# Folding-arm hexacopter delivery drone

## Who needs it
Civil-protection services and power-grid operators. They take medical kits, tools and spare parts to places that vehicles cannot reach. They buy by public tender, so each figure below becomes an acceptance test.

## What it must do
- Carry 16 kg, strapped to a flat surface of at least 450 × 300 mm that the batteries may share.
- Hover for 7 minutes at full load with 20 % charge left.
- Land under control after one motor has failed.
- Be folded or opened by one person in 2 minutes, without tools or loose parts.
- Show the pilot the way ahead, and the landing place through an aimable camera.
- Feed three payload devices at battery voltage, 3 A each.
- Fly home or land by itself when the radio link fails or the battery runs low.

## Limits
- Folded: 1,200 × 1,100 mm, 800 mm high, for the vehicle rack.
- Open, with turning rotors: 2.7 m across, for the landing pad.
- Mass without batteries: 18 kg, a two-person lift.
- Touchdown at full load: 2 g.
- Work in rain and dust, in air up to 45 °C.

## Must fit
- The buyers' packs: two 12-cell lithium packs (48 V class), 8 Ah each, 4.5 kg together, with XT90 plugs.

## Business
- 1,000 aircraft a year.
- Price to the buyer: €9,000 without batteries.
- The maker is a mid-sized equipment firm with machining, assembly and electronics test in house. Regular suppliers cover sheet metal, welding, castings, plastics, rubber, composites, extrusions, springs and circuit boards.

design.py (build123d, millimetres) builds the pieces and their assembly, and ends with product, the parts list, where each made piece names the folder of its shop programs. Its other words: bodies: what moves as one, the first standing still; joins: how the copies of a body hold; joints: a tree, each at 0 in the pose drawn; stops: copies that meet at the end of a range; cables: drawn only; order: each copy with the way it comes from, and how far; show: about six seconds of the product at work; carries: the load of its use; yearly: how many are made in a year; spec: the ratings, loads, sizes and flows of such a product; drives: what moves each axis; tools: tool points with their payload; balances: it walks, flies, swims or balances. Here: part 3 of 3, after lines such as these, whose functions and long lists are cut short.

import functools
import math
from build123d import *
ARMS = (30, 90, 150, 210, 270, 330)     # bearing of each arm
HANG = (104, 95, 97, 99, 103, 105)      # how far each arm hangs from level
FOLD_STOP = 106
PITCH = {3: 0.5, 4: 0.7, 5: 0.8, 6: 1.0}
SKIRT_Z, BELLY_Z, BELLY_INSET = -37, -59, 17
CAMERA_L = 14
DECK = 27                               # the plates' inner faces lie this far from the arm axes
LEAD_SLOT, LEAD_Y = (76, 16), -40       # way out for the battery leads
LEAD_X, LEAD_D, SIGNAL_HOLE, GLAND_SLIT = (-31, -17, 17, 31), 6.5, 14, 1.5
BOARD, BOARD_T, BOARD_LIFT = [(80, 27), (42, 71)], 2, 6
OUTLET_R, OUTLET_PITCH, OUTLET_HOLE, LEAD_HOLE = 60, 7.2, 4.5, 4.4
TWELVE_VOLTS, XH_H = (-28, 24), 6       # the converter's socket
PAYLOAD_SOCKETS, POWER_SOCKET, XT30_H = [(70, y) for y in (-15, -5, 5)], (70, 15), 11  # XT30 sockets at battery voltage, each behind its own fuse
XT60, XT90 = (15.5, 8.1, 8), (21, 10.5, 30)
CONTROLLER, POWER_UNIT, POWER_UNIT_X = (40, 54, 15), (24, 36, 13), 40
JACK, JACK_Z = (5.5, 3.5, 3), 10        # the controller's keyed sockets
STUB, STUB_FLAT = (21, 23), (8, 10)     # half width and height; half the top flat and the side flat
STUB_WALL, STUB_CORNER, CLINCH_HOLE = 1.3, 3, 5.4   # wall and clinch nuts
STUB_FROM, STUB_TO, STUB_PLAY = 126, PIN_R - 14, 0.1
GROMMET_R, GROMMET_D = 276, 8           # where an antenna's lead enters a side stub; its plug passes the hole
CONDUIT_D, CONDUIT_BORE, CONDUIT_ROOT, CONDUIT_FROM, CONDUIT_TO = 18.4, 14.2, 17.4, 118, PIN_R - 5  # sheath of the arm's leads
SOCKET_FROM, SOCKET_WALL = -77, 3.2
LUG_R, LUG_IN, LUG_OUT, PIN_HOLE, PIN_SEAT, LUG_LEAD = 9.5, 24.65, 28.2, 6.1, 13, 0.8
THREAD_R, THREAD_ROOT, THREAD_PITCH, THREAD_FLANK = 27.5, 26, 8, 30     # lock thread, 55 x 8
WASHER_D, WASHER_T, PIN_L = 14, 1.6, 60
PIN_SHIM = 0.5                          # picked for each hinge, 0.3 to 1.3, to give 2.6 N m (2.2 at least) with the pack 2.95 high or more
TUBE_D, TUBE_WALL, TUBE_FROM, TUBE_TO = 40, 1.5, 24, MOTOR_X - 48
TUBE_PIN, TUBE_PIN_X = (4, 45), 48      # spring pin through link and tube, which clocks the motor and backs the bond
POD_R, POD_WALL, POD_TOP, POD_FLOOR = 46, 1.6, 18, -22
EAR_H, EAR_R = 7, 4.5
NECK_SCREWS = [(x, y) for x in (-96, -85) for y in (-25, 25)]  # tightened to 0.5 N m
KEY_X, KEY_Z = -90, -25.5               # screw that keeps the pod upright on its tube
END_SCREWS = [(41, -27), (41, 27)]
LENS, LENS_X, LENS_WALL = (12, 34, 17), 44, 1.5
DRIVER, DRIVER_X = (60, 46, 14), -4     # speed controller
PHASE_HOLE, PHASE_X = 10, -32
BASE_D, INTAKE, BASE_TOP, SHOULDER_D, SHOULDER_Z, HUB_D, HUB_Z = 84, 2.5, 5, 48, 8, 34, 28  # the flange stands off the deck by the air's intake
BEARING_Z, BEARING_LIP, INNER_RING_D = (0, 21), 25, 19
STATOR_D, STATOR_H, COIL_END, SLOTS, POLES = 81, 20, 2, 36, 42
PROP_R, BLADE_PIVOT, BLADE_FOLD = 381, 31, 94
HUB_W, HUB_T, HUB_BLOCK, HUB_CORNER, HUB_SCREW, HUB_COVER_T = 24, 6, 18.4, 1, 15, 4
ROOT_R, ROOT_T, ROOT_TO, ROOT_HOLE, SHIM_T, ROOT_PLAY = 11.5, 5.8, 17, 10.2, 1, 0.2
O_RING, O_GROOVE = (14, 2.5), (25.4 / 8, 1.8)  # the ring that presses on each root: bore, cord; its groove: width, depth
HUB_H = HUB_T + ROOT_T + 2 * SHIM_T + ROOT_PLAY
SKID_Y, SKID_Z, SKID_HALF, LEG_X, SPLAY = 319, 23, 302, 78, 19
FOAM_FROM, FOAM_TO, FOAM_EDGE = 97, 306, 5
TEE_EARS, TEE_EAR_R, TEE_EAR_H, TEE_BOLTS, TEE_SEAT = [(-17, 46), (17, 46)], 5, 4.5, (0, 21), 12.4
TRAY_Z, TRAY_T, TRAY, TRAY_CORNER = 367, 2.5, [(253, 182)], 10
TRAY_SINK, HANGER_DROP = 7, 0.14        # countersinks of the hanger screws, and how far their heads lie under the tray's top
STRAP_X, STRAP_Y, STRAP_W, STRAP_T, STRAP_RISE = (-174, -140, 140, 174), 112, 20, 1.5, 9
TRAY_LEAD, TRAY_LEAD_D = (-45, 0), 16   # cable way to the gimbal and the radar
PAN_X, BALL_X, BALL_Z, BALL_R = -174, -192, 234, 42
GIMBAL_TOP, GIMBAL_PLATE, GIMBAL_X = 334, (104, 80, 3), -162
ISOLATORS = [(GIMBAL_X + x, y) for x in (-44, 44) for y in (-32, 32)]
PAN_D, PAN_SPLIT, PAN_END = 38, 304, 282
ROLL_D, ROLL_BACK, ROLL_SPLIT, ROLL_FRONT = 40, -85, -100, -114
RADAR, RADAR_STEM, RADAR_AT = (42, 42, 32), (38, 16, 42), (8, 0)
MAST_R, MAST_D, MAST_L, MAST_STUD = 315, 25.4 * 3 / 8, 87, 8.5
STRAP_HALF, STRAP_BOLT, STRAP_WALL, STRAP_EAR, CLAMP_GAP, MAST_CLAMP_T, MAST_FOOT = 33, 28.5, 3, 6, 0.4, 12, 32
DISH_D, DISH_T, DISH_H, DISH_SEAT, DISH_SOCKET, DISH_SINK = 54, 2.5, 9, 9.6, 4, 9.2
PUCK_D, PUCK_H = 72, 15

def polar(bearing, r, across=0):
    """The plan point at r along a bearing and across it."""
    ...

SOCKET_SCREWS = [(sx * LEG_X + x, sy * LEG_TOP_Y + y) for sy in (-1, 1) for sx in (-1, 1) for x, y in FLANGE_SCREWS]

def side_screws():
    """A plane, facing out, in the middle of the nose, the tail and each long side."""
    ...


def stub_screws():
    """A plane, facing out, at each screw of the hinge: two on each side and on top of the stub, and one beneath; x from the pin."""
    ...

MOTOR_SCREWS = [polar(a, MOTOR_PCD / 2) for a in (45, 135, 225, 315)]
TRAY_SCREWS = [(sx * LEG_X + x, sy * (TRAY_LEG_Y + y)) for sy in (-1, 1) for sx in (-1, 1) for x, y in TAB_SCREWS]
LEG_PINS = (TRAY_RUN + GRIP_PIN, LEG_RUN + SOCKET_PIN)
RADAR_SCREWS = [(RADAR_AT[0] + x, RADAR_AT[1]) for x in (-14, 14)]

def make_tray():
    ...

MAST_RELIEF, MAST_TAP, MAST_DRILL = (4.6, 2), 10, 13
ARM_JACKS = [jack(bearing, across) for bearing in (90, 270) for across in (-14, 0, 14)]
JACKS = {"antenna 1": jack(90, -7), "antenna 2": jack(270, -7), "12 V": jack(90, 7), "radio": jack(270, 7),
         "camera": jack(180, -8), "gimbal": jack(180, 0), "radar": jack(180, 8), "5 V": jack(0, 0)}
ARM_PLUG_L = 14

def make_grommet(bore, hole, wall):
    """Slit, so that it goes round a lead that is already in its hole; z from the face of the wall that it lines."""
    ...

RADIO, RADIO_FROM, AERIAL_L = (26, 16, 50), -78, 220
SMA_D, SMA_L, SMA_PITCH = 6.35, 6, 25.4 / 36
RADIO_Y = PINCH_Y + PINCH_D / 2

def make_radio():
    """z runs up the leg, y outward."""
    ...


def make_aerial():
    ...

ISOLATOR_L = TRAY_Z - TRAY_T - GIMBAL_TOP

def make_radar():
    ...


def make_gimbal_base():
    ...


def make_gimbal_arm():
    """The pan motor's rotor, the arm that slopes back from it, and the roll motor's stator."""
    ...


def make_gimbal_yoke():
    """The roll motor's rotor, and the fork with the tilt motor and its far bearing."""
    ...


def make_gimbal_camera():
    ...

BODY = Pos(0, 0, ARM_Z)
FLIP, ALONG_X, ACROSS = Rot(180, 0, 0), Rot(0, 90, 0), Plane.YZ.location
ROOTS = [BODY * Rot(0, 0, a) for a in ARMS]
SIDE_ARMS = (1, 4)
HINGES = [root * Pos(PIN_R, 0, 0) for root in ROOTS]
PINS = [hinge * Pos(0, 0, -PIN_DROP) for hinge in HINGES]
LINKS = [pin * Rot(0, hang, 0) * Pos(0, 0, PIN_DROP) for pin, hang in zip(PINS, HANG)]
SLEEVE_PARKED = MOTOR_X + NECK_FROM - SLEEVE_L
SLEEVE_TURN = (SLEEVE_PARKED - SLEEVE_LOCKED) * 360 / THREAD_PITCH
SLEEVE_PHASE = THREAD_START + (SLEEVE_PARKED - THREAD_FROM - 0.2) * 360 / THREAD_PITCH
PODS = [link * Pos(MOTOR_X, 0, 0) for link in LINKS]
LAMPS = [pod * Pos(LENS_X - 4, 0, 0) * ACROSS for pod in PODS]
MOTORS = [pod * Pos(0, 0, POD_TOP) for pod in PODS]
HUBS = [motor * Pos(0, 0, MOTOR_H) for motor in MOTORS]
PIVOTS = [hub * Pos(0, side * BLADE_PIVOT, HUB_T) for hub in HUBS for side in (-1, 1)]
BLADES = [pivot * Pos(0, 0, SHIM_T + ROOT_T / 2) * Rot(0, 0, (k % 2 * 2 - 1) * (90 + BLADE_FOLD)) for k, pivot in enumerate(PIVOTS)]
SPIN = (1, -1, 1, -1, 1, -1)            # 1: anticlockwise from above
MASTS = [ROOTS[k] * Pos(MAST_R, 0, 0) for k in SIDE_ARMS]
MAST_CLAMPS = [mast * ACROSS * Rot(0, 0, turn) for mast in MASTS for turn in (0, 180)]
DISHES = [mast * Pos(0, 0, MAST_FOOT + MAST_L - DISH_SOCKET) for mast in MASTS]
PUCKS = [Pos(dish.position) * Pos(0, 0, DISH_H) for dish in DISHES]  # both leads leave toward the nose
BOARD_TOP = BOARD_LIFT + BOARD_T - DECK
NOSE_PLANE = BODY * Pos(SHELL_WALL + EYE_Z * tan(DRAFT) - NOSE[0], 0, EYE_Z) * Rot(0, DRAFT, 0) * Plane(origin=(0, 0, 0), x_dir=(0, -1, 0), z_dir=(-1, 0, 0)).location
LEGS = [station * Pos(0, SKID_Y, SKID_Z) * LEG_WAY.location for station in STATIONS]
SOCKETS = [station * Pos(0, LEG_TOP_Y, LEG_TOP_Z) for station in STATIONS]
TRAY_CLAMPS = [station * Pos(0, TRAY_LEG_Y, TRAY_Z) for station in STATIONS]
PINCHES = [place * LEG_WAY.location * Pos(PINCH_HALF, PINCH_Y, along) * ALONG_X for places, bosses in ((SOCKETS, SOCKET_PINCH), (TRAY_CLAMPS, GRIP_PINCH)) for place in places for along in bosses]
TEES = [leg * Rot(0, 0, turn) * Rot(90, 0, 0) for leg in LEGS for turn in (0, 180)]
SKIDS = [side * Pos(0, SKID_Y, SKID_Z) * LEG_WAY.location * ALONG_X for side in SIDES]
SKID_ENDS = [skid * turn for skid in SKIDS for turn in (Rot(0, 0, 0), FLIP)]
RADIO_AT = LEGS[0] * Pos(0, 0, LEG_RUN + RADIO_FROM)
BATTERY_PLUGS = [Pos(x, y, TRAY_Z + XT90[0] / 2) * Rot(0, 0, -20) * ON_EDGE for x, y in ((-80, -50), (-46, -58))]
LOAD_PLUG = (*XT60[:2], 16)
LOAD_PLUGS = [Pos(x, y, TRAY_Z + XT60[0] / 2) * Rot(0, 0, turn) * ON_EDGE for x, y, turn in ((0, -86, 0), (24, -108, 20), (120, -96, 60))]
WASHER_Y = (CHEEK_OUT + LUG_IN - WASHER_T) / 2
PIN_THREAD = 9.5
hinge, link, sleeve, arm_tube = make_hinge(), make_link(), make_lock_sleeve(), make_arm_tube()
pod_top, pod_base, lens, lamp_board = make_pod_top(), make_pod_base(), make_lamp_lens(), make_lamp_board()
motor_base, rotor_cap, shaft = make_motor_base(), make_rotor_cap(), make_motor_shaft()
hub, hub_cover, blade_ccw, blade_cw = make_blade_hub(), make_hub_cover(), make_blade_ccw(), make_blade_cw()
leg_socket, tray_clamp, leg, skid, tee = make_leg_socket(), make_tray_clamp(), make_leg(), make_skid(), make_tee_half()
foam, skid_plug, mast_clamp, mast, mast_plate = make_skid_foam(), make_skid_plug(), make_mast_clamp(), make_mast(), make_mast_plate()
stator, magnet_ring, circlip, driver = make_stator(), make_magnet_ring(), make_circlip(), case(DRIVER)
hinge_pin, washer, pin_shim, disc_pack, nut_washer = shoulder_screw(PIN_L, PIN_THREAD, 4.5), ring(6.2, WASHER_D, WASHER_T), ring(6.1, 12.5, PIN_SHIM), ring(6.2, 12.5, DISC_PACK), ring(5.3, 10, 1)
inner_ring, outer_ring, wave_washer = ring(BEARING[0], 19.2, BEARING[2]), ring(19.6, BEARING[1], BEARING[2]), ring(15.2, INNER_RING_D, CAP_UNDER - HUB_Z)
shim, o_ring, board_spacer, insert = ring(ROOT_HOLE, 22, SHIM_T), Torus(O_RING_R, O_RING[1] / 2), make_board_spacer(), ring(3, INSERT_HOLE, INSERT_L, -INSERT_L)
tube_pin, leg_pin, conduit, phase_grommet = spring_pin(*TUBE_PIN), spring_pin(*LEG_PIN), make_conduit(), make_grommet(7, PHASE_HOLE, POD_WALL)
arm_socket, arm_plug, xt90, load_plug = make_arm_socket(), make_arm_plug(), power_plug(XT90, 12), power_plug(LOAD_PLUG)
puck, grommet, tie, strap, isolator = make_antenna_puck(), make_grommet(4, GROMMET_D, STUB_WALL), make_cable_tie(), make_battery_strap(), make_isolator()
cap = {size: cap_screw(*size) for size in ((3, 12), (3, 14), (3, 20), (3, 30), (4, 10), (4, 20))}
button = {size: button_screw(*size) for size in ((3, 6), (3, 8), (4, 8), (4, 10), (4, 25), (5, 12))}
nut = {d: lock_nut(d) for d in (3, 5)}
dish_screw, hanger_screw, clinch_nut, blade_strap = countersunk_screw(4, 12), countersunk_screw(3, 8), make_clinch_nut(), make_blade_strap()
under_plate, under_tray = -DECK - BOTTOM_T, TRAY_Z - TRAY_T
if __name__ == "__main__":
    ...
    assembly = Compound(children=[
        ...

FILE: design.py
        *[place * seat.location * Pos(0, 0, -STUB_WALL) * FLIP * clinch_nut for place in HINGES for seat in stub_screws()],  # Clinch nut
        *[place * hinge for place in HINGES],  # Hinge
        *[place * conduit for place in HINGES],  # Conduit
        *[place * seat.location * Pos(0, 0, SOCKET_WALL + 0.17) * button[4, 8] for place in HINGES for seat in stub_screws()],  # Hinge screw
        *[pin * Rot(-90, 0, 0) * Pos(0, 0, PIN_L - LUG_OUT) * hinge_pin for pin in PINS],  # Hinge pin
        *[pin * Rot(-90, 0, 0) * Pos(0, 0, LUG_OUT) * pin_shim for pin in PINS],  # Hinge shim
        *[pin * Rot(-90, 0, 0) * Pos(0, 0, LUG_OUT + PIN_SHIM) * disc_pack for pin in PINS],  # Disc spring pack
        *[pin * Rot(90, 0, 0) * Pos(0, 0, LUG_OUT) * nut_washer for pin in PINS],  # Nut washer
        *[pin * Rot(90, 0, 0) * Pos(0, 0, LUG_OUT + 1) * nut[5] for pin in PINS],  # Hinge nut
        *[pin * Rot(turn, 0, 0) * Pos(0, 0, WASHER_Y) * washer for pin in PINS for turn in (90, -90)],  # Hinge washer
        *[place * link for place in LINKS],  # Link
        *[place * ALONG_X * arm_tube for place in LINKS],  # Arm tube
        *[place * Pos(TUBE_PIN_X, 0, 0) * Rot(90, 0, 0) * tube_pin for place in LINKS],  # Tube pin
        *[place * Pos(SLEEVE_PARKED, 0, 0) * ALONG_X * Rot(0, 0, SLEEVE_PHASE) * sleeve for place in LINKS],  # Lock sleeve
        *[pod * pod_top for pod in PODS],  # Pod top
        *[pod * pod_base for pod in PODS],  # Pod base
        *[pod * blade_strap for pod in PODS],  # Blade strap
        *[pod * Pos(PHASE_X, 0, POD_TOP) * phase_grommet for pod in PODS],  # Phase grommet
        *[pod * Pos(x, y, -EAR_H) * FLIP * cap[3, 12] for pod in PODS for x, y in NECK_SCREWS + END_SCREWS],  # Pod screw
        *[pod * Pos(KEY_X, 0, KEY_Z) * FLIP * button[3, 8] for pod in PODS],  # Locating screw
        *[pod * Pos(DRIVER_X, 0, POD_FLOOR + POD_WALL) * driver for pod in PODS],  # Speed controller
        *[place * lens for place in LAMPS],  # Lamp lens
        *[place * Pos(0, -LENS[2] / 2, 2) * lamp_board for place in LAMPS],  # Lamp board
        *[motor * motor_base for motor in MOTORS],  # Motor base
        *[motor * Pos(x, y, -3) * FLIP * cap[4, 10] for motor in MOTORS for x, y in MOTOR_SCREWS],  # Motor screw
        *[motor * stator for motor in MOTORS],  # Stator
        *[motor * Pos(0, 0, z) * outer_ring for motor in MOTORS for z in BEARING_Z],  # Bearing outer ring
        *[motor * Pos(0, 0, z) * inner_ring for motor in MOTORS for z in BEARING_Z],  # Bearing inner ring
        *[motor * Pos(0, 0, HUB_Z) * wave_washer for motor in MOTORS],  # Wave washer
        *[motor * shaft for motor in MOTORS],  # Motor shaft
        *[motor * circlip for motor in MOTORS],  # Circlip
        *[motor * rotor_cap for motor in MOTORS],  # Rotor cap
        *[motor * magnet_ring for motor in MOTORS],  # Magnet ring
        *[place * hub for place in HUBS],  # Blade hub
        *[place * Pos(0, 0, HUB_H) * hub_cover for place in HUBS],  # Hub cover
        *[place * Pos(0, side * HUB_SCREW, HUB_H + HUB_COVER_T) * button[4, 25] for place in HUBS for side in (-1, 1)],  # Hub screw
        *[pivot * Pos(0, 0, HUB_H + HUB_COVER_T - HUB_T) * button[5, 12] for pivot in PIVOTS],  # Blade bolt
        *[pivot * Pos(0, 0, z) * shim for pivot in PIVOTS for z in (0, SHIM_T + ROOT_T)],  # Blade washer
        *[pivot * Pos(0, 0, 2 * SHIM_T + ROOT_T + (ROOT_PLAY + O_GROOVE[1]) / 2) * o_ring for pivot in PIVOTS],  # Friction ring
        *[place * blade_ccw for k, place in enumerate(BLADES) if SPIN[k // 2] > 0],  # Blade CCW
        *[place * blade_cw for k, place in enumerate(BLADES) if SPIN[k // 2] < 0],  # Blade CW
        *[place * leg_socket for place in SOCKETS],  # Leg socket
        *[BODY * Pos(x, y, -DECK) * button[4, 8] for x, y in SOCKET_SCREWS],  # Socket screw
        *[place * leg for place in LEGS],  # Leg
        *[place * tray_clamp for place in TRAY_CLAMPS],  # Tray clamp
        *[place * Pos(0, 0, z) * ALONG_X * leg_pin for place in LEGS for z in LEG_PINS],  # Leg pin
        *[place * cap[4, 20] for place in PINCHES],  # Pinch screw
        *[place * tee for place in TEES],  # Tee half
        *[place * Pos(x, y, TEE_EAR_H) * cap[3, 14] for place in TEES[1::2] for x, y in TEE_EARS],  # Tee screw
        *[place * Pos(0, y, TEE_SEAT) * cap[3, 30] for place in TEES[1::2] for y in TEE_BOLTS],  # Tee bolt
        *[place * Pos(x, y, z) * nut[3] for place in TEES[::2] for x, y, z in [(*ear, TEE_EAR_H) for ear in TEE_EARS] + [(0, y, TEE_SEAT) for y in TEE_BOLTS]],  # Tee nut
        *[place * skid for place in SKIDS],  # Skid
        *[end * Pos(0, 0, FOAM_FROM) * foam for end in SKID_ENDS],  # Skid foam
        *[end * Pos(0, 0, SKID_HALF) * skid_plug for end in SKID_ENDS],  # Skid plug
        Pos(0, 0, under_tray) * make_tray(),  # Tray-1
        *[Pos(x, y, under_tray) * FLIP * button[4, 8] for x, y in TRAY_SCREWS],  # Tray screw
        Pos(*TRAY_LEAD, TRAY_Z) * make_grommet(11, TRAY_LEAD_D, TRAY_T),  # Tray grommet-1
        *[Pos(x, 0, TRAY_Z) * strap for x in STRAP_X],  # Battery strap
        *[place * xt90 for place in BATTERY_PLUGS],  # Battery plug
        *[place * load_plug for place in LOAD_PLUGS],  # Payload plug
        *[Pos(x, y, GIMBAL_TOP) * isolator for x, y in ISOLATORS],  # Isolator
        *[Pos(x, y, TRAY_Z - HANGER_DROP) * hanger_screw for x, y in ISOLATORS + RADAR_SCREWS],  # Hanger screw
        *[Pos(x, y, GIMBAL_TOP - GIMBAL_PLATE[2]) * FLIP * button[3, 8] for x, y in ISOLATORS],  # Gimbal screw
        make_gimbal_base(),  # Gimbal base-1
        make_gimbal_arm(),  # Gimbal arm-1
        make_gimbal_yoke(),  # Gimbal yoke-1
        make_gimbal_camera(),  # Gimbal camera-1
        Pos(*RADAR_AT, under_tray) * make_radar(),  # Radar-1
        RADIO_AT * make_radio(),  # Radio-1
        RADIO_AT * Pos(0, RADIO_Y + RADIO[1] / 2, 0) * make_aerial(),  # Aerial-1
        *[RADIO_AT * Pos(0, 0, z) * tie for z in (18.5, 40)],  # Cable tie
        *[place * mast_clamp for place in MAST_CLAMPS],  # Mast clamp
        *[place * Pos(STRAP_BOLT, STRAP_EAR, 0) * Rot(-90, 0, 0) * cap[3, 12] for place in MAST_CLAMPS],  # Mast screw
        *[place * Pos(0, 0, MAST_FOOT) * mast for place in MASTS],  # Mast
        *[place * mast_plate for place in DISHES],  # Mast plate
        *[place * Pos(0, 0, DISH_H - 0.12) * dish_screw for place in DISHES],  # Mast plate screw
        *[place * puck for place in PUCKS],  # Antenna puck
        *[ROOTS[k] * Pos(GROMMET_R, 0, STUB[1]) * grommet for k in SIDE_ARMS],  # Grommet
    ])

# ---------------------------------------------------------------- Product

def at(place, x=0.0, y=0.0, z=0.0):
    """A point of a place, in the product's frame."""
    return [round(v, 3) for v in (place * Pos(x, y, z)).position]


def way(place, x=0.0, y=0.0, z=0.0):
    """A direction of a place, in the product's frame."""
    return [round(v, 6) for v in ((place * Pos(x, y, z)).position - place.position).normalized()]


def named(name, count, k=0):
    """The names of the k-th set of so many copies."""
    return [f"{name}-{k * count + n + 1}" for n in range(count)]


def made(folder, material, finish, **more):
    return {"folder": folder, "material": material, "finish": finish, **more}


def bought(name, finish=None, grams=None, **more):
    return {"bought": name, **({"finish": finish} if finish else {}), **({"grams": grams} if grams else {}), **more}


def thread(male, d, start, end, pitch=None):
    return {"male": male, "d": d, "pitch": pitch or PITCH[d], "from": list(start), "to": list(end)}


def put(copies, source=None, travel=60, **more):
    return {"put": [copies] if isinstance(copies, str) else copies, **({"from": list(source), "travel": travel} if source else {}), **more}


WORLD, SKY, GROUND = Location(), (0, 0, 1), (0, 0, -1)
LAMINATE, NYLON, ALLOY, DIE_CAST = "phenolic laminate", "PA6-GF30", "aluminium 6061-T6", "aluminium A380"
CARBON_LAMINATE, CARBON_NYLON = "carbon fibre laminate", "PA6-CF30"
CARBON, MATT, GLOSS, ANODISED, COATED, DARK_STEEL = "#1e1e1e plastic", "#232325 plastic", "#1d1e21 plastic", "#202022 anodised aluminium", "#222224 paint", "blackened steel"
GIMBAL, OUTRUNNER, ORANGE = "three-axis gimbal camera 12 V 6 W with direct-drive motors and angle sensors", "frameless outrunner motor 8120, 100 rpm/V, 50 V 3000 W", "#d98a16 plastic"

pieces = {
    "Bottom plate": made("bottom_plate", CARBON_LAMINATE, CARBON),
    "Top plate": made("top_plate", CARBON_LAMINATE, CARBON),
    "Bay cover": made("bay_cover", LAMINATE, CARBON),
    "Tray": made("tray", CARBON_LAMINATE, "#3a3a3b plastic"),
    "Bay wall": made("bay_wall", "ABS V0", MATT),
    "Canopy": made("canopy", "ASA", GLOSS),
    "Lower shell": made("lower_shell", "ASA", GLOSS),
    "Lead gland": made("lead_gland", "rubber EPDM", "black rubber"),
    "Root socket": made("root_socket", DIE_CAST, COATED),
    "Root clamp": made("root_clamp", DIE_CAST, COATED),
    "Distribution board": made("distribution_board", "FR4", "black plastic"),
    "Stub": made("stub", "aluminium 6063-T6", ANODISED),
    "Side stub": made("side_stub", "aluminium 6063-T6", ANODISED),
    "Root collar": made("root_collar", "rubber EPDM", "black rubber"),
    "Hinge": made("hinge", NYLON, MATT),
    "Link": made("link", NYLON, MATT),
    "Arm tube": made("arm_tube", LAMINATE, "#27241f plastic"),
    "Lock sleeve": made("lock_sleeve", NYLON, MATT),
    "Pod top": made("pod_top", DIE_CAST, COATED),
    "Pod base": made("pod_base", DIE_CAST, COATED),
    "Lamp lens": made("lamp_lens", "PC", "#3c4144 plastic"),
    "Lamp board": made("lamp_board", "FR4", "white plastic"),
    "Motor base": made("motor_base", ALLOY, ANODISED),
    "Motor shaft": made("motor_shaft", "stainless steel 303", "stainless steel"),
    "Rotor cap": made("rotor_cap", ALLOY, ANODISED),
    "Blade hub": made("blade_hub", ALLOY, ANODISED),
    "Hub cover": made("hub_cover", ALLOY, ANODISED),
    "Blade CCW": made("blade_ccw", CARBON_NYLON, "#2c2c2d plastic"),
    "Blade CW": made("blade_cw", CARBON_NYLON, "#2c2c2d plastic"),
    "Leg socket": made("leg_socket", DIE_CAST, COATED),
    "Tray clamp": made("tray_clamp", DIE_CAST, COATED),
    "Leg": made("leg", LAMINATE, CARBON),
    "Skid": made("skid", LAMINATE, CARBON),
    "Tee half": made("tee_half", NYLON, MATT),
    "Skid foam": made("skid_foam", "foam", "#38383a rubber"),
    "Skid plug": made("skid_plug", "rubber EPDM", "black rubber"),
    "Mast clamp": made("mast_clamp", ALLOY, ANODISED),
    "Mast": made("mast", ALLOY, ANODISED, threads=[thread(True, 6, (0, 0, -MAST_RELIEF[1]), (0, 0, -MAST_STUD))]),
    "Mast plate": made("mast_plate", ALLOY, ANODISED),
    # Every screw in a metal thread without a lock nut is set with medium thread locker.
    **{name: bought(size, "stainless steel") for name, size in {
        "Top screw": "ISO4762 M4x10", "Floor screw": "ISO7380 M4x10", "Clamp screw": "ISO4762 M3x20", "Shell screw": "TAPPING 2.9x13", "Cover screw": "TAPPING 2.9x9.5",
        "Board screw": "ISO7380 M3x6", "Board nut": "ISO10511 M3", "Hinge screw": "ISO7380 M4x8", "Nut washer": "ISO7089 M5", "Hinge nut": "ISO7040 M5",
        "Pod screw": "ISO4762 M3x12", "Motor screw": "ISO4762 M4x10", "Hub screw": "ISO7380 M4x25", "Socket screw": "ISO7380 M4x8", "Pinch screw": "ISO4762 M4x20",
        "Tee screw": "ISO4762 M3x14", "Tee bolt": "ISO4762 M3x30", "Tee nut": "ISO10511 M3", "Tray screw": "ISO7380 M4x8", "Hanger screw": "ISO10642 M3x8",
        "Gimbal screw": "ISO7380 M3x8", "Locating screw": "ISO7380 M3x8", "Mast screw": "ISO4762 M3x12", "Mast plate screw": "ISO10642 M4x12"}.items()},
    "Canopy screw": bought("ISO7380 M3x6", DARK_STEEL),
    "Shell insert": bought("INSERT M3x4"),
    "Hinge pin": bought("shoulder screw ISO 7379 6 x 60, M5", "stainless steel", 17, material="stainless steel 304", threads=[thread(True, 5, (0, 0, -PIN_L), (0, 0, -PIN_L - PIN_THREAD))]),
    "Clinch nut": bought("CLINCH M4"),
    "Hinge washer": bought("fibre friction washer 6.2 x 14 x 1.6", "#2a2624 plastic", 0.3, material=LAMINATE),
    "Hinge shim": bought("shim washer 6.1 x 12.5, picked from 0.3 to 1.3 thick in steps of 0.1", "stainless steel", 0.4, material="stainless steel 304"),
    "Disc spring pack": bought("pack of four disc springs DIN 2093 A 12.5 in series, 4 high when free", "stainless steel", 2, material="stainless spring steel 301"),
    "Tube pin": bought("spring pin ISO 8752 4 x 45", DARK_STEEL, 2.8, material="stainless steel 420"),
    "Leg pin": bought("spring pin ISO 8752 3 x 24", DARK_STEEL, 0.8, material="stainless steel 420"),
    "Conduit": bought("slit corrugated conduit 14 x 18, 323 long", "black plastic", 10, material="PA6", flexible=True),
    "Wave washer": bought("wave spring washer 15.2 x 19 x 0.25, 1.8 high when free", DARK_STEEL, 0.2, material="stainless spring steel 301"),
    "Bearing outer ring": bought("BEARING 6902"),
    "Bearing inner ring": bought("BEARING 6902"),
    "Circlip": bought("circlip DIN 471 15 x 1", DARK_STEEL, 0.7, material="stainless spring steel 301", flexible=True),
    "Blade bolt": bought("ISO7380 M5x12", DARK_STEEL),
    "Friction ring": bought("ORING 14x2.5", material="rubber EPDM"),
    "Blade washer": bought("acetal washer 10.2 x 22 x 1", "#303030 plastic", 0.4, material="acetal (POM)"),
    "Board spacer": bought("hexagon spacer M3 x 6 with an 8 mm stud", "brass", 1, material="brass C360",
                           threads=[thread(True, 3, (0, 0, 0), (0, 0, -8)), thread(False, 3, (0, 0, BOARD_LIFT), (0, 0, BOARD_LIFT - 5))]),
    "Stator": bought(OUTRUNNER, "copper", 340),
    "Magnet ring": bought(OUTRUNNER, ANODISED, 135),
    "Speed controller": bought("potted field-oriented speed controller 12S 50 V 80 A with settable battery current limit and 12 V lamp output", "black plastic", 75),
    "Flight controller": bought("flight controller 5 V 2 W with gyros, accelerometers, barometer, return-home failsafe and 12 V accessory ports, on damping tape", "#6d7175 paint", 55),
    "Power unit": bought("power unit 50 V to 5 V 3 A, with voltage sensing", "#55595c paint", 25),
    "Arm socket": bought("XT60 board socket 60 A", ORANGE, 4, material="PA6"),
    "Arm plug": bought("XT60 cable plug 60 A", ORANGE, 4, material="PA6"),
    "Battery plug": bought("XT90-S anti-spark battery plug 120 A peak", ORANGE, 14, material="PA6"),
    "Payload plug": bought("XT60 cable socket 60 A", ORANGE, 5, material="PA6"),
    "Pilot camera": bought("pilot camera with lamp 12 V 2 W", "#8d9094 plastic", 20),
    "Antenna puck": bought("satellite antenna with compass 5 V 0.4 W", "#efeae2 plastic", 40),
    "Grommet": bought("slit rubber grommet 4 x 8", "black rubber", 0.3, material="rubber EPDM"),
    "Phase grommet": bought("slit rubber grommet 7 x 10", "black rubber", 0.4, material="rubber EPDM"),
    "Tray grommet": bought("slit rubber grommet 11 x 16", "black rubber", 1, material="rubber EPDM"),
    "Radio": bought("control and video radio 5 V 3 W", "#8b8d90 paint", 40, threads=[thread(False, SMA_D, (0, RADIO_Y + RADIO[1] / 2, 0), (0, RADIO_Y + RADIO[1] / 2, SMA_L + 2), SMA_PITCH)]),
    "Aerial": bought("whip aerial 2.4 GHz with SMA plug", "black plastic", 15, threads=[thread(True, SMA_D, (0, 0, 0), (0, 0, SMA_L), SMA_PITCH)]),
    "Cable tie": bought("cable tie 4 x 150", "black plastic", 0.6, material="PA6", flexible=True),
    "Radar": bought("height radar 12 V 2 W on its bracket", "#a9a9a2 plastic", 70, threads=[thread(False, 3, (x - RADAR_AT[0], 0, 0), (x - RADAR_AT[0], 0, -8)) for x, _ in RADAR_SCREWS]),
    "Battery strap": bought("hook-and-loop battery strap 20 x 750", "#161616 rubber", 12, material="fabric", flexible=True),
    "Blade strap": bought("hook-and-loop strap 16 x 550 with a slot at one end", "#b5231b rubber", 7, material="fabric", flexible=True),
    "Isolator": bought("rubber isolator 14 x 30, M3 both ends", "black rubber", 5, material="rubber NR",
                       threads=[thread(False, 3, (0, 0, 0), (0, 0, 8)), thread(False, 3, (0, 0, ISOLATOR_L), (0, 0, ISOLATOR_L - 8))]),
    "Gimbal base": bought(GIMBAL, ANODISED, 90),
    "Gimbal arm": bought(GIMBAL, ANODISED, 70),
    "Gimbal yoke": bought(GIMBAL, "#2e2e30 paint", 70),
    "Gimbal camera": bought(GIMBAL, GLOSS, 150),
}

bodies = {"frame": ["Bottom plate-1"]}
joints, stops, drives, cables, arm_steps = [], [], [], [], []
joins = [
    ["Flight controller-1", "Distribution board-1", "glue"], ["Power unit-1", "Distribution board-1", "glue"], ["Pilot camera-1", "Canopy-1", "glue"],
    ["Lead gland-1", "Lower shell-1", "press"],
    *[[copy, "Lower shell-1", "press"] for copy in named("Shell insert", 6)],
    *[[copy, other, "tie"] for copy in named("Cable tie", 2) for other in ("Radio-1", "Leg socket-1")],
    *[[copy, "Tray-1", "tie"] for copy in named("Battery strap", 4)],
    *[[copy, "Tray-1", "rests"] for copy in named("Battery plug", 2) + named("Payload plug", 3)],
    *[[f"{grip}-{n}", f"Leg-{n}", "clamp"] for grip in ("Leg socket", "Tray clamp") for n in (1, 2, 3, 4)],
    *[[copy, f"{other}-{n + 1}", "press"] for n in range(4) for copy, grip in zip(named("Leg pin", 2, n), ("Tray clamp", "Leg socket")) for other in (grip, "Leg")],
    *[[f"Skid {piece}-{n + 1}", f"Skid-{n // 2 + 1}", "press"] for piece in ("foam", "plug") for n in range(4)],
    *[[f"Antenna puck-{n}", f"Mast plate-{n}", "glue"] for n in (1, 2)],
    *[[copy, f"Side stub-{n + 1}", "clamp"] for n in (0, 1) for copy in named("Mast clamp", 2, n)],
]


def cable(d, colour, *stations):
    """Each station is a body, a place, a point of it and the cable's direction there."""
    cables.append({"d": d, "finish": f"{colour} rubber", "through": [[body, at(place, *point), way(place, *heading)] for body, place, point, heading in stations]})


def from_jack(socket):
    """Out of a socket of the flight controller, and upward."""
    place = BODY * Pos(0, 0, BOARD_TOP) * socket
    return [("frame", place, (0, 0, -JACK[2]), RISE), ("frame", place, (0, 9, 9), (0, 1, 0))]


def backward(stations):
    return [(body, place, point, [-v for v in heading]) for body, place, point, heading in reversed(stations)]


OUT, IN, RISE, FALL = (1, 0, 0), (-1, 0, 0), (0, 0, 1), (0, 0, -1)

for k, hang in enumerate(HANG):
    n, root, link_at, pod = k + 1, ROOTS[k], LINKS[k], PODS[k]
    arm, lock, rotor = f"arm {n}", f"sleeve {n}", f"rotor {n}"
    stub_name = f"Side stub-{SIDE_ARMS.index(k) + 1}" if k in SIDE_ARMS else f"Stub-{n - sum(side < k for side in SIDE_ARMS)}"
    blades = named("Blade CCW" if SPIN[k] > 0 else "Blade CW", 2, k // 2)
    outer, inner, shims, nuts = named("Bearing outer ring", 2, k), named("Bearing inner ring", 2, k), named("Blade washer", 4, k), named("Clinch nut", 7, k)
    washers, clamps = named("Hinge washer", 2, k), named("Root clamp", 2, k)
    bodies[arm] = [f"{name}-{n}" for name in ("Link", "Arm tube", "Tube pin", "Pod top", "Pod base", "Phase grommet", "Locating screw", "Speed controller", "Lamp lens", "Lamp board", "Motor base", "Stator", "Blade strap")]
    bodies[arm] += named("Pod screw", 6, k) + named("Motor screw", 4, k) + outer + washers
    bodies[lock] = [f"Lock sleeve-{n}"]
    bodies[rotor] = [f"{name}-{n}" for name in ("Motor shaft", "Circlip", "Wave washer", "Rotor cap", "Magnet ring", "Blade hub", "Hub cover")]
    bodies[rotor] += inner + named("Hub screw", 2, k) + named("Blade bolt", 2, k) + named("Friction ring", 2, k) + shims
    raised, spread = {f"fold {n}": -hang}, {f"blade {n}{letter}": BLADE_FOLD for letter in "ab"}
    joints += [
        # The nut seats on the pin's shoulder, and the disc springs press the lugs on the washers. The shim sets 2.6 N m of friction, which brakes
        # an arm that is let go, and keeps it where it hangs. Raised, it is held by its lock sleeve.
        {"name": f"fold {n}", "type": "hinge", "on": "frame", "moves": arm, "at": at(PINS[k]), "axis": way(root, y=1), "range": [-hang, FOLD_STOP - hang],
         "holds_by": [washers[1], f"Hinge-{n}"]},
        {"name": f"lock {n}", "type": "screw", "on": arm, "moves": lock, "at": at(link_at, SLEEVE_PARKED), "axis": way(link_at, -1), "pitch": THREAD_PITCH,
         "range": [0, SLEEVE_TURN], "after": raised, "comes_out": True},
        {"name": f"spin {n}", "type": "hinge", "on": arm, "moves": rotor, "at": at(MOTORS[k]), "axis": way(pod, z=SPIN[k]), "after": {**raised, **spread}},
    ]
    for side, letter in enumerate("ab"):
        bodies[f"blade {n}{letter}"] = [blades[side]]
        joints.append({"name": f"blade {n}{letter}", "type": "hinge", "on": rotor, "moves": f"blade {n}{letter}", "at": at(BLADES[2 * k + side]), "axis": way(pod, z=1 - 2 * side),
                       "range": [0, 2 * BLADE_FOLD], "after": raised, "holds_by": [shims[2 * side + 1], blades[side]]})
    stops += [{"joint": f"fold {n}", "at": end, "between": [f"Link-{n}", f"Hinge-{n}"]} for end in (-hang, FOLD_STOP - hang)]
    drives.append({"joint": f"spin {n}", "by": [f"Stator-{n}", f"Magnet ring-{n}"], "rated": 3.4, "peak": 5, "speed": 3730 * 6})
    joins += [[f"{a}-{n}", f"{b}-{n}", how] for a, b, how in (
        ("Arm tube", "Link", "glue"), ("Tube pin", "Link", "press"), ("Tube pin", "Arm tube", "press"), ("Conduit", "Hinge", "snap"), ("Speed controller", "Pod base", "glue"), ("Lamp lens", "Pod base", "glue"),
        ("Lamp board", "Lamp lens", "glue"), ("Stator", "Motor base", "glue"), ("Motor shaft", "Rotor cap", "press"), ("Magnet ring", "Rotor cap", "glue"),
        ("Circlip", "Motor shaft", "snap"), ("Arm plug", "Arm socket", "press"),
        ("Blade strap", "Pod top", "tie"), ("Blade strap", "Pod base", "tie"))]
    joins += [[f"Root collar-{n}", stub_name, "press"], [f"Arm socket-{n}", "Distribution board-1", "solder"]]
    joins += [[copy, stub_name, "press"] for copy in nuts] + [[copy, stub_name, "clamp"] for copy in (*clamps, f"Root socket-{n}")]
    joins += [[copy, f"Motor base-{n}", "press"] for copy in outer] + [[copy, f"Link-{n}", "glue"] for copy in washers]

    above, below, outward, across = way(pod, z=1), way(pod, z=-1), way(link_at, 1), way(root, y=1)
    back = [-v for v in across]
    hinge_screws, mast_steps = named("Hinge screw", 7, k), []
    nut_steps = [put(copy, path=[[3 * v for v in way(root * seat.location, z=-1)], [70 * v for v in way(root, 1)]]) for copy, seat in zip(nuts, stub_screws())]
    if k in SIDE_ARMS:
        m = SIDE_ARMS.index(k)
        mast_steps = [put(copy, source, 40) for name in ("Mast clamp", "Mast screw") for copy, source in zip(named(name, 2, m), (SKY, GROUND))]
    arm_steps += [
        {"group": f"bell {n}", "steps": [put(f"Rotor cap-{n}"), put(f"Motor shaft-{n}", above), put(f"Magnet ring-{n}", below), put(f"Wave washer-{n}", below)]},
        {"group": f"motor {n}", "steps": [
            put(f"Motor base-{n}"), put([outer[1], inner[1]], above), put([outer[0], inner[0]], below),
            put(f"Stator-{n}", above), put(f"@bell {n}", above), put(f"Circlip-{n}", below, 20)]},
        {"group": f"lamp {n}", "steps": [put(f"Lamp lens-{n}"), put(f"Lamp board-{n}", way(pod, -1), 20)]},
        {"group": f"tub {n}", "steps": [put(f"Pod base-{n}"), put(f"Speed controller-{n}", above), put(f"@lamp {n}", above)]},
        {"group": f"boom {n}", "steps": [
            put(f"Link-{n}"), put(washers[0], back, 20), put(washers[1], across, 20), put(f"Arm tube-{n}", outward, 80), put(f"Tube pin-{n}", across), put(f"Lock sleeve-{n}", outward, 140)]},
        {"group": f"stub {n}", "steps": [
            put(stub_name), *nut_steps, put(f"Root collar-{n}", way(root, -1), 140), put(f"Hinge-{n}", way(root, 1), 90),
            *[put(hinge_screws[2 * j:2 * j + 2], source, 20) for j, source in enumerate((back, SKY, across, GROUND))], put(f"Conduit-{n}", way(root, -1), 330), *mast_steps]},
        {"group": f"pin {n}", "steps": [put(f"Hinge pin-{n}"), put(f"Disc spring pack-{n}", back, 80), put(f"Hinge shim-{n}", back, 80)]},
        {"group": f"arm {n}", "steps": [
            put(f"Pod top-{n}"), put(f"Phase grommet-{n}", above, 20), put(f"@motor {n}", above), put(named("Motor screw", 4, k), below, 40), put(f"@boom {n}", below, 80), put(f"@tub {n}", below, 80),
            put([f"Locating screw-{n}", *named("Pod screw", 6, k)], below, 40), put(f"Blade strap-{n}", in_place="tied"), put(f"@stub {n}", SKY, 80),
            put(f"@pin {n}", across, 90), put(f"Nut washer-{n}", back, 20), put(f"Hinge nut-{n}", back, 20),
            put(f"Blade hub-{n}", above, 40), put(shims[0::2], above, 30), *[put(copy, above, 50) for copy in (blades if SPIN[k] > 0 else blades[::-1])], put(shims[1::2], above, 30),
            put(named("Friction ring", 2, k), above, 30), put(f"Hub cover-{n}", above, 30), put(named("Hub screw", 2, k), above, 40), put(named("Blade bolt", 2, k), above, 40)]},
        put(f"@arm {n}", SKY), put(clamps, SKY, 30), put(named("Clamp screw", 4, k), SKY, 30),
    ]

    plug_top, driver_top, driver_end = BOARD_TOP + XT60[2] + ARM_PLUG_L, POD_FLOOR + POD_WALL + DRIVER[2], DRIVER_X - DRIVER[0] / 2
    # The arm's leads run in their conduit past every metal edge of the stub. It keeps them from bowing, so that raising the arm pushes their slack back into the bay.
    for d, colour, y, z, low in ((4.3, "#b5231b", -2.6, -1.8, -12), (4.3, "black", 2.6, -1.8, -12), (2.5, "#9a9a9a", 0, 2.6, -8)):
        pole = math.copysign(OUTLET_PITCH / 2, y)
        start = [("frame", root, (OUTLET_R, pole, plug_top), RISE), ("frame", root, (OUTLET_R + 14, pole, plug_top + 14), OUT)] if y else [
            *from_jack(ARM_JACKS[k]), ("frame", root, (OUTLET_R + 8, 0, 22), OUT)]
        cable(d, colour, *start, ("frame", root, (CONDUIT_FROM - 2, y, z), OUT), ("frame", root, (CONDUIT_TO + 1, y, z), OUT), (arm, link_at, (6, y, z), OUT),
              (arm, link_at, (TUBE_PIN_X, y, low), OUT), (arm, link_at, (TUBE_TO - 50, y, low), OUT), (arm, pod, (driver_end, y, low), OUT))
    for x, y in (polar(a, 1.8) for a in (0, 120, 240)):  # phase leads
        cable(3, "black", (arm, pod, (PHASE_X + x, y, driver_top), RISE), (arm, pod, (PHASE_X + x, y, POD_TOP + SHOULDER_Z - COIL_END), RISE))
    cable(2, "#b5231b", (arm, pod, (DRIVER_X + DRIVER[0] / 2, 0, -LENS[2] / 2), OUT), (arm, pod, (LENS_X - 2, 0, -LENS[2] / 2), OUT))

BOARD_UNDER = BOARD_LIFT - DECK
for x, plug, side in zip(LEAD_X, (0, 0, 1, 1), (-1, 1, -1, 1)):  # battery leads
    cable(LEAD_D, "#8f1d17" if side > 0 else "black", ("frame", BODY, (x, LEAD_Y, BOARD_UNDER), FALL), ("frame", BODY, (x, LEAD_Y, BELLY_Z - 8), FALL),
          ("frame", BATTERY_PLUGS[plug], (44, side * 4, XT90[2] + 28 + side * 4), (-1, 0, 0)), ("frame", BATTERY_PLUGS[plug], (-side * 5, 0, XT90[2]), FALL))
for k, place, socket in zip(SIDE_ARMS, PUCKS, ("antenna 1", "antenna 2")):  # antenna leads
    cable(3.5, "black", ("frame", place, (-PUCK_D / 2 - 6, 0, 7), IN), ("frame", place, (-PUCK_D / 2 - 18, 0, -12), FALL), ("frame", ROOTS[k], (GROMMET_R, 0, STUB[1] + 8), FALL),
          ("frame", ROOTS[k], (GROMMET_R, 0, STUB[1] - 3), FALL), ("frame", ROOTS[k], (GROMMET_R - 14, -5, 12), IN), ("frame", ROOTS[k], (STUB_FROM + 10, -8, 12), IN),
          ("frame", ROOTS[k], (OUTLET_R, -9, 14), IN), *backward(from_jack(JACKS[socket])))


def through_belly(start, x, y):
    """From the stations at a socket in the bay, through the holes in the board, the bottom plate and the lower shell."""
    x0, y0, _ = at(start[-1][1], *start[-1][2])
    return [*start, ("frame", BODY, ((x0 + x) / 2, (y0 + LEAD_Y + y) / 2, 13), (x - x0, LEAD_Y + y - y0, 0)),
            ("frame", BODY, (x, LEAD_Y + y, BOARD_TOP + 10), FALL), ("frame", BODY, (x, LEAD_Y + y, BELLY_Z - 6), FALL)]


def from_board(socket, high):
    return [("frame", BODY, (*socket, BOARD_TOP + high), RISE)]


def through_tray(x):
    return [("frame", WORLD, (TRAY_LEAD[0] + x, TRAY_LEAD[1], TRAY_Z + z), FALL) for z in (20, -8)]


for (x, y), socket, plug in zip(((-3.6, -1.8), (0, -4), (3.6, -1.8)), PAYLOAD_SOCKETS, LOAD_PLUGS):  # payload leads, two cores of 20 AWG
    cable(4, "black", *through_belly(from_board(socket, XT30_H), x, y), ("frame", plug, (30, 0, LOAD_PLUG[2] + 34), (-1, 0, -0.6)), ("frame", plug, (0, 0, LOAD_PLUG[2]), FALL))
cable(3, "black", *through_belly(from_jack(JACKS["gimbal"]), -3.6, 2), *through_tray(-2.5),
      ("frame", WORLD, (GIMBAL_X + GIMBAL_PLATE[0] / 2 - 6, 0, GIMBAL_TOP + 10), IN), ("frame", WORLD, (GIMBAL_X + GIMBAL_PLATE[0] / 2 - 20, 0, GIMBAL_TOP), FALL))
cable(3, "black", *through_belly(from_jack(JACKS["radar"]), 0, 4.2), *through_tray(2.5), ("frame", WORLD, (RADAR_AT[0] - RADAR[0] / 2, RADAR_AT[1], TRAY_Z - RADAR_STEM[2] - 14), OUT))
cable(3, "#7d2a26", *through_belly(from_jack(JACKS["radio"]), 3.6, 2), ("frame", WORLD, (14, -110, 478), (0.3, -1, 0)), ("frame", RADIO_AT, (RADIO[0] / 2, RADIO_Y + RADIO[1] / 2, 30), IN))
# The pilot camera's lead plugs into its back, and lies in a loop on the top plate, so that the canopy can be lifted far enough to pull the plug.
cable(2.5, "black", ("frame", NOSE_PLANE, (0, 0, JACK[2] - CAMERA_L), FALL), ("frame", BODY, (-195, 22, 36), (0, 1, 0)), ("frame", BODY, (-172, 58, 38), OUT), ("frame", BODY, (-156, 0, 38), (0, -1, 0)),
      ("frame", BODY, (-141, -46, 38), OUT), ("frame", BODY, (-126, -18, 38), (0, 1, 0)), ("frame", BODY, (-108, 0, 39), OUT), ("frame", BODY, (-96, 0, DECK), FALL),
      ("frame", BODY, (-70, -2, 12), OUT), *backward(from_jack(JACKS["camera"])))
cable(2.5, "#b5231b", *from_board(TWELVE_VOLTS, XH_H), ("frame", BODY, (-18, 30, 10), (2, 1, 0)), *backward(from_jack(JACKS["12 V"])))
cable(2.5, "#b5231b", *from_board(POWER_SOCKET, XT30_H), ("frame", BODY, (POWER_UNIT_X + 17, POWER_SOCKET[1], 4), IN), ("frame", BODY, (POWER_UNIT_X + 4, POWER_SOCKET[1], BOARD_TOP + POWER_UNIT[2]), FALL))
cable(2.5, "#d8c12a", *backward([from_jack(JACKS["5 V"])[0], ("frame", BODY, (POWER_UNIT_X - POWER_UNIT[0] / 2, 0, BOARD_TOP + JACK_Z), OUT)]))

for name, on, moves, piece, fixed, centre, axis, limits, torque in (
        ("pan", "frame", "gimbal arm", "Gimbal arm-1", "Gimbal base-1", (PAN_X, 0, PAN_SPLIT), SKY, [-150, 150], 0.15),
        ("roll", "gimbal arm", "gimbal yoke", "Gimbal yoke-1", "Gimbal arm-1", (ROLL_SPLIT, 0, BALL_Z), OUT, [-35, 35], 0.12),
        ("tilt", "gimbal yoke", "camera", "Gimbal camera-1", "Gimbal yoke-1", (BALL_X, 0, BALL_Z), (0, 1, 0), [-90, 25], 0.08)):
    bodies[moves] = [piece]
    joints.append({"name": name, "type": "hinge", "on": on, "moves": moves, "at": list(centre), "axis": list(axis), "range": limits})
    drives.append({"joint": name, "by": [fixed, piece], "rated": torque, "peak": 2 * torque, "speed": 120})

order = [put("Bottom plate-1"), put(named("Board spacer", 4), SKY), put(named("Board nut", 4), GROUND, 30), put(named("Root socket", 6), SKY)]
SIDE_WAYS = [[round(v, 6) for v in side.z_dir] for side in side_screws()]
order += [
    put(named("Floor screw", 24), GROUND, 30), {"group": "board", "steps": [put("Distribution board-1"), put(named("Arm socket", 6), SKY)]}, put("@board", SKY),
    put(named("Board screw", 4), SKY), put(["Flight controller-1", "Power unit-1"], SKY), put("Bay wall-1", SKY, 80),
    {"group": "belly", "steps": [put("Lower shell-1"), put("Lead gland-1", SKY, 20), *[put(copy, source, 20) for copy, source in zip(named("Shell insert", 6), SIDE_WAYS)]]},
    put("@belly", GROUND, 80), put(named("Shell screw", 6), GROUND)]
for k, place in enumerate(LEGS):
    order += [{"group": f"leg {k + 1}", "steps": [put(f"Leg-{k + 1}"), put(f"Tray clamp-{k + 1}", way(place, z=1), 220), put(f"Leg socket-{k + 1}", way(place, z=1), 100),
                                                  put(named("Leg pin", 2, k), way(place, 1), 30), put(named("Pinch screw", 2, k) + named("Pinch screw", 2, k + 4), way(place, 1), 30)]},
              put(f"@leg {k + 1}", GROUND)]
order += [put(named("Socket screw", 16), SKY), put("Tray-1", GROUND, 400), put(named("Tray screw", 8), GROUND, 30), put("Tray grommet-1", SKY, 20)]
for k, place in enumerate(LEGS[::2]):
    halves, inward, outward = named("Tee half", 4, k), way(place, y=-1), way(place, y=1)
    order += [put(halves[0::2], inward, 30), put(f"Skid-{k + 1}", outward, 40), put(halves[1::2], outward, 30),
              put(named("Tee screw", 4, k) + named("Tee bolt", 4, k), outward, 50), put(named("Tee nut", 8, k), inward, 20)]
for k, end in enumerate(SKID_ENDS):
    order += [put(f"Skid plug-{k + 1}", way(end, z=1), 30), put(f"Skid foam-{k + 1}", way(end, z=1), 220)]
order += [
    put(named("Battery strap", 4), in_place="threaded"), put(named("Isolator", 4) + ["Radar-1"], GROUND, 380), put(named("Hanger screw", 6), SKY, 30),
    put(["Gimbal base-1", "Gimbal arm-1", "Gimbal yoke-1", "Gimbal camera-1"], GROUND, 350), put(named("Gimbal screw", 4), GROUND, 15),
    {"group": "radio", "steps": [put("Radio-1"), put("Aerial-1", way(RADIO_AT, z=-1), 20)]}, put("@radio", (0, -1, 0), 120), put(named("Cable tie", 2), in_place="tied"), put(named("Battery plug", 2) + named("Payload plug", 3), SKY, 60),
    *arm_steps,
    put(named("Mast", 2), SKY, 30), put(named("Mast plate", 2), SKY, 30), put(named("Mast plate screw", 2), SKY, 30), put(named("Antenna puck", 2), SKY, 30), put(named("Grommet", 2), SKY, 20),
    put(named("Arm plug", 6), SKY), put("Top plate-1", SKY), put(named("Top screw", 24), SKY), put("Bay cover-1", SKY, 30), put(named("Cover screw", 4), SKY, 30),
    {"group": "hood", "steps": [put("Canopy-1"), put("Pilot camera-1", path=[[10, 0, 0], [0, 0, -60]])]}, put("@hood", SKY, 100),
    *[put(copy, source, 20) for copy, source in zip(named("Canopy screw", 6), SIDE_WAYS)]]

NUMBERS = range(1, len(ARMS) + 1)
product = {
    "name": "Folding-arm hexacopter, 16 L class",
    "yearly": 1000,
    "pieces": pieces,
    "bodies": bodies,
    "joins": joins,
    "joints": joints,
    "stops": stops,
    "drives": drives,
    "tools": [{"on": "Tray-1", "at": [0, 0, TRAY_Z], "payload_kg": 16}],
    "balances": True,
    # Rails
    #   48 V (12 cells, 50.4 V full; 90 A hovering, 240 A for seconds): two packs of 8 Ah, each with its own protection, are strapped on the tray for flight. They feed
    #     the two XT90 plugs (120 A each) and their 8 AWG leads to the distribution board. Each XT60 outlet (60 A) feeds one speed controller by two 12 AWG leads
    #     through stub, hinge and tube; three phase leads (80 A) go on to its stator. Each controller is set to draw 38 A at most, 228 A in all; within that it gives
    #     5 N m up to 2900 rpm and 3.9 N m at 3730 rpm. A rotor lifts 59 N at 2750 rpm and 2.1 N m, and 106 N at 3730 rpm and 3.9 N m.
    #   48 V for the payload, 3 A on each of its three plugs: each has an XT30 socket and a 5 A fuse of its own on the board, and shares nothing with the avionics.
    #   12 V, 2 A: the fused converter on the distribution board feeds gimbal, radar and pilot camera (10 W) by the cables that carry their data.
    #     Each lamp board hangs on the 12 V output of its speed controller.
    #   5 V, 3 A: the power unit, behind a fuse of its own, feeds the flight controller, and through it the radio and the two antenna pucks (6 W).
    # Signals: a grey lead from the flight controller to each speed controller. The rotors have no brakes or encoders; the gimbal's drivers and sensors lie inside it.
    # Failsafe: on loss of the radio link, or on a low battery, the aircraft hovers, flies home by satellite and lands by its radar; without a fix it lands where it is.
    # Stop: a guarded switch on the pilot's transmitter stops all six motors at once in any mode, and each speed controller stops by itself when its signal fails.
    #   The motors also stop on disarming after landing; pulling the XT90 plugs cuts all drives.
    "cables": cables,
    "order": order,
    "show": [
        {"move": {f"fold {n}": -hang for n, hang in zip(NUMBERS, HANG)}, "seconds": 1.6},
        {"move": {f"lock {n}": SLEEVE_TURN for n in NUMBERS}, "seconds": 1},
        {"move": {f"blade {n}{letter}": BLADE_FOLD for n in NUMBERS for letter in "ab"}, "seconds": 0.9},
        {"move": {**{f"spin {n}": 1080 for n in NUMBERS}, "pan": 60, "roll": 15, "tilt": -70}, "seconds": 1.6, "steady": True},
        {"move": {**{f"spin {n}": 2160 for n in NUMBERS}, "pan": -40, "roll": -15, "tilt": -20}, "seconds": 1.6, "steady": True}],
    "carries": [{"on": ["Tray-1"], "newtons": 220}],
    # The mass is an estimate for the aircraft as it stands, without battery: 18.2 kg ready to fly, less 4.5 kg of packs.
    "spec": {"size": [956, 1073, None], "grams": 13700, "volts": 48, "watts": 4300},
}
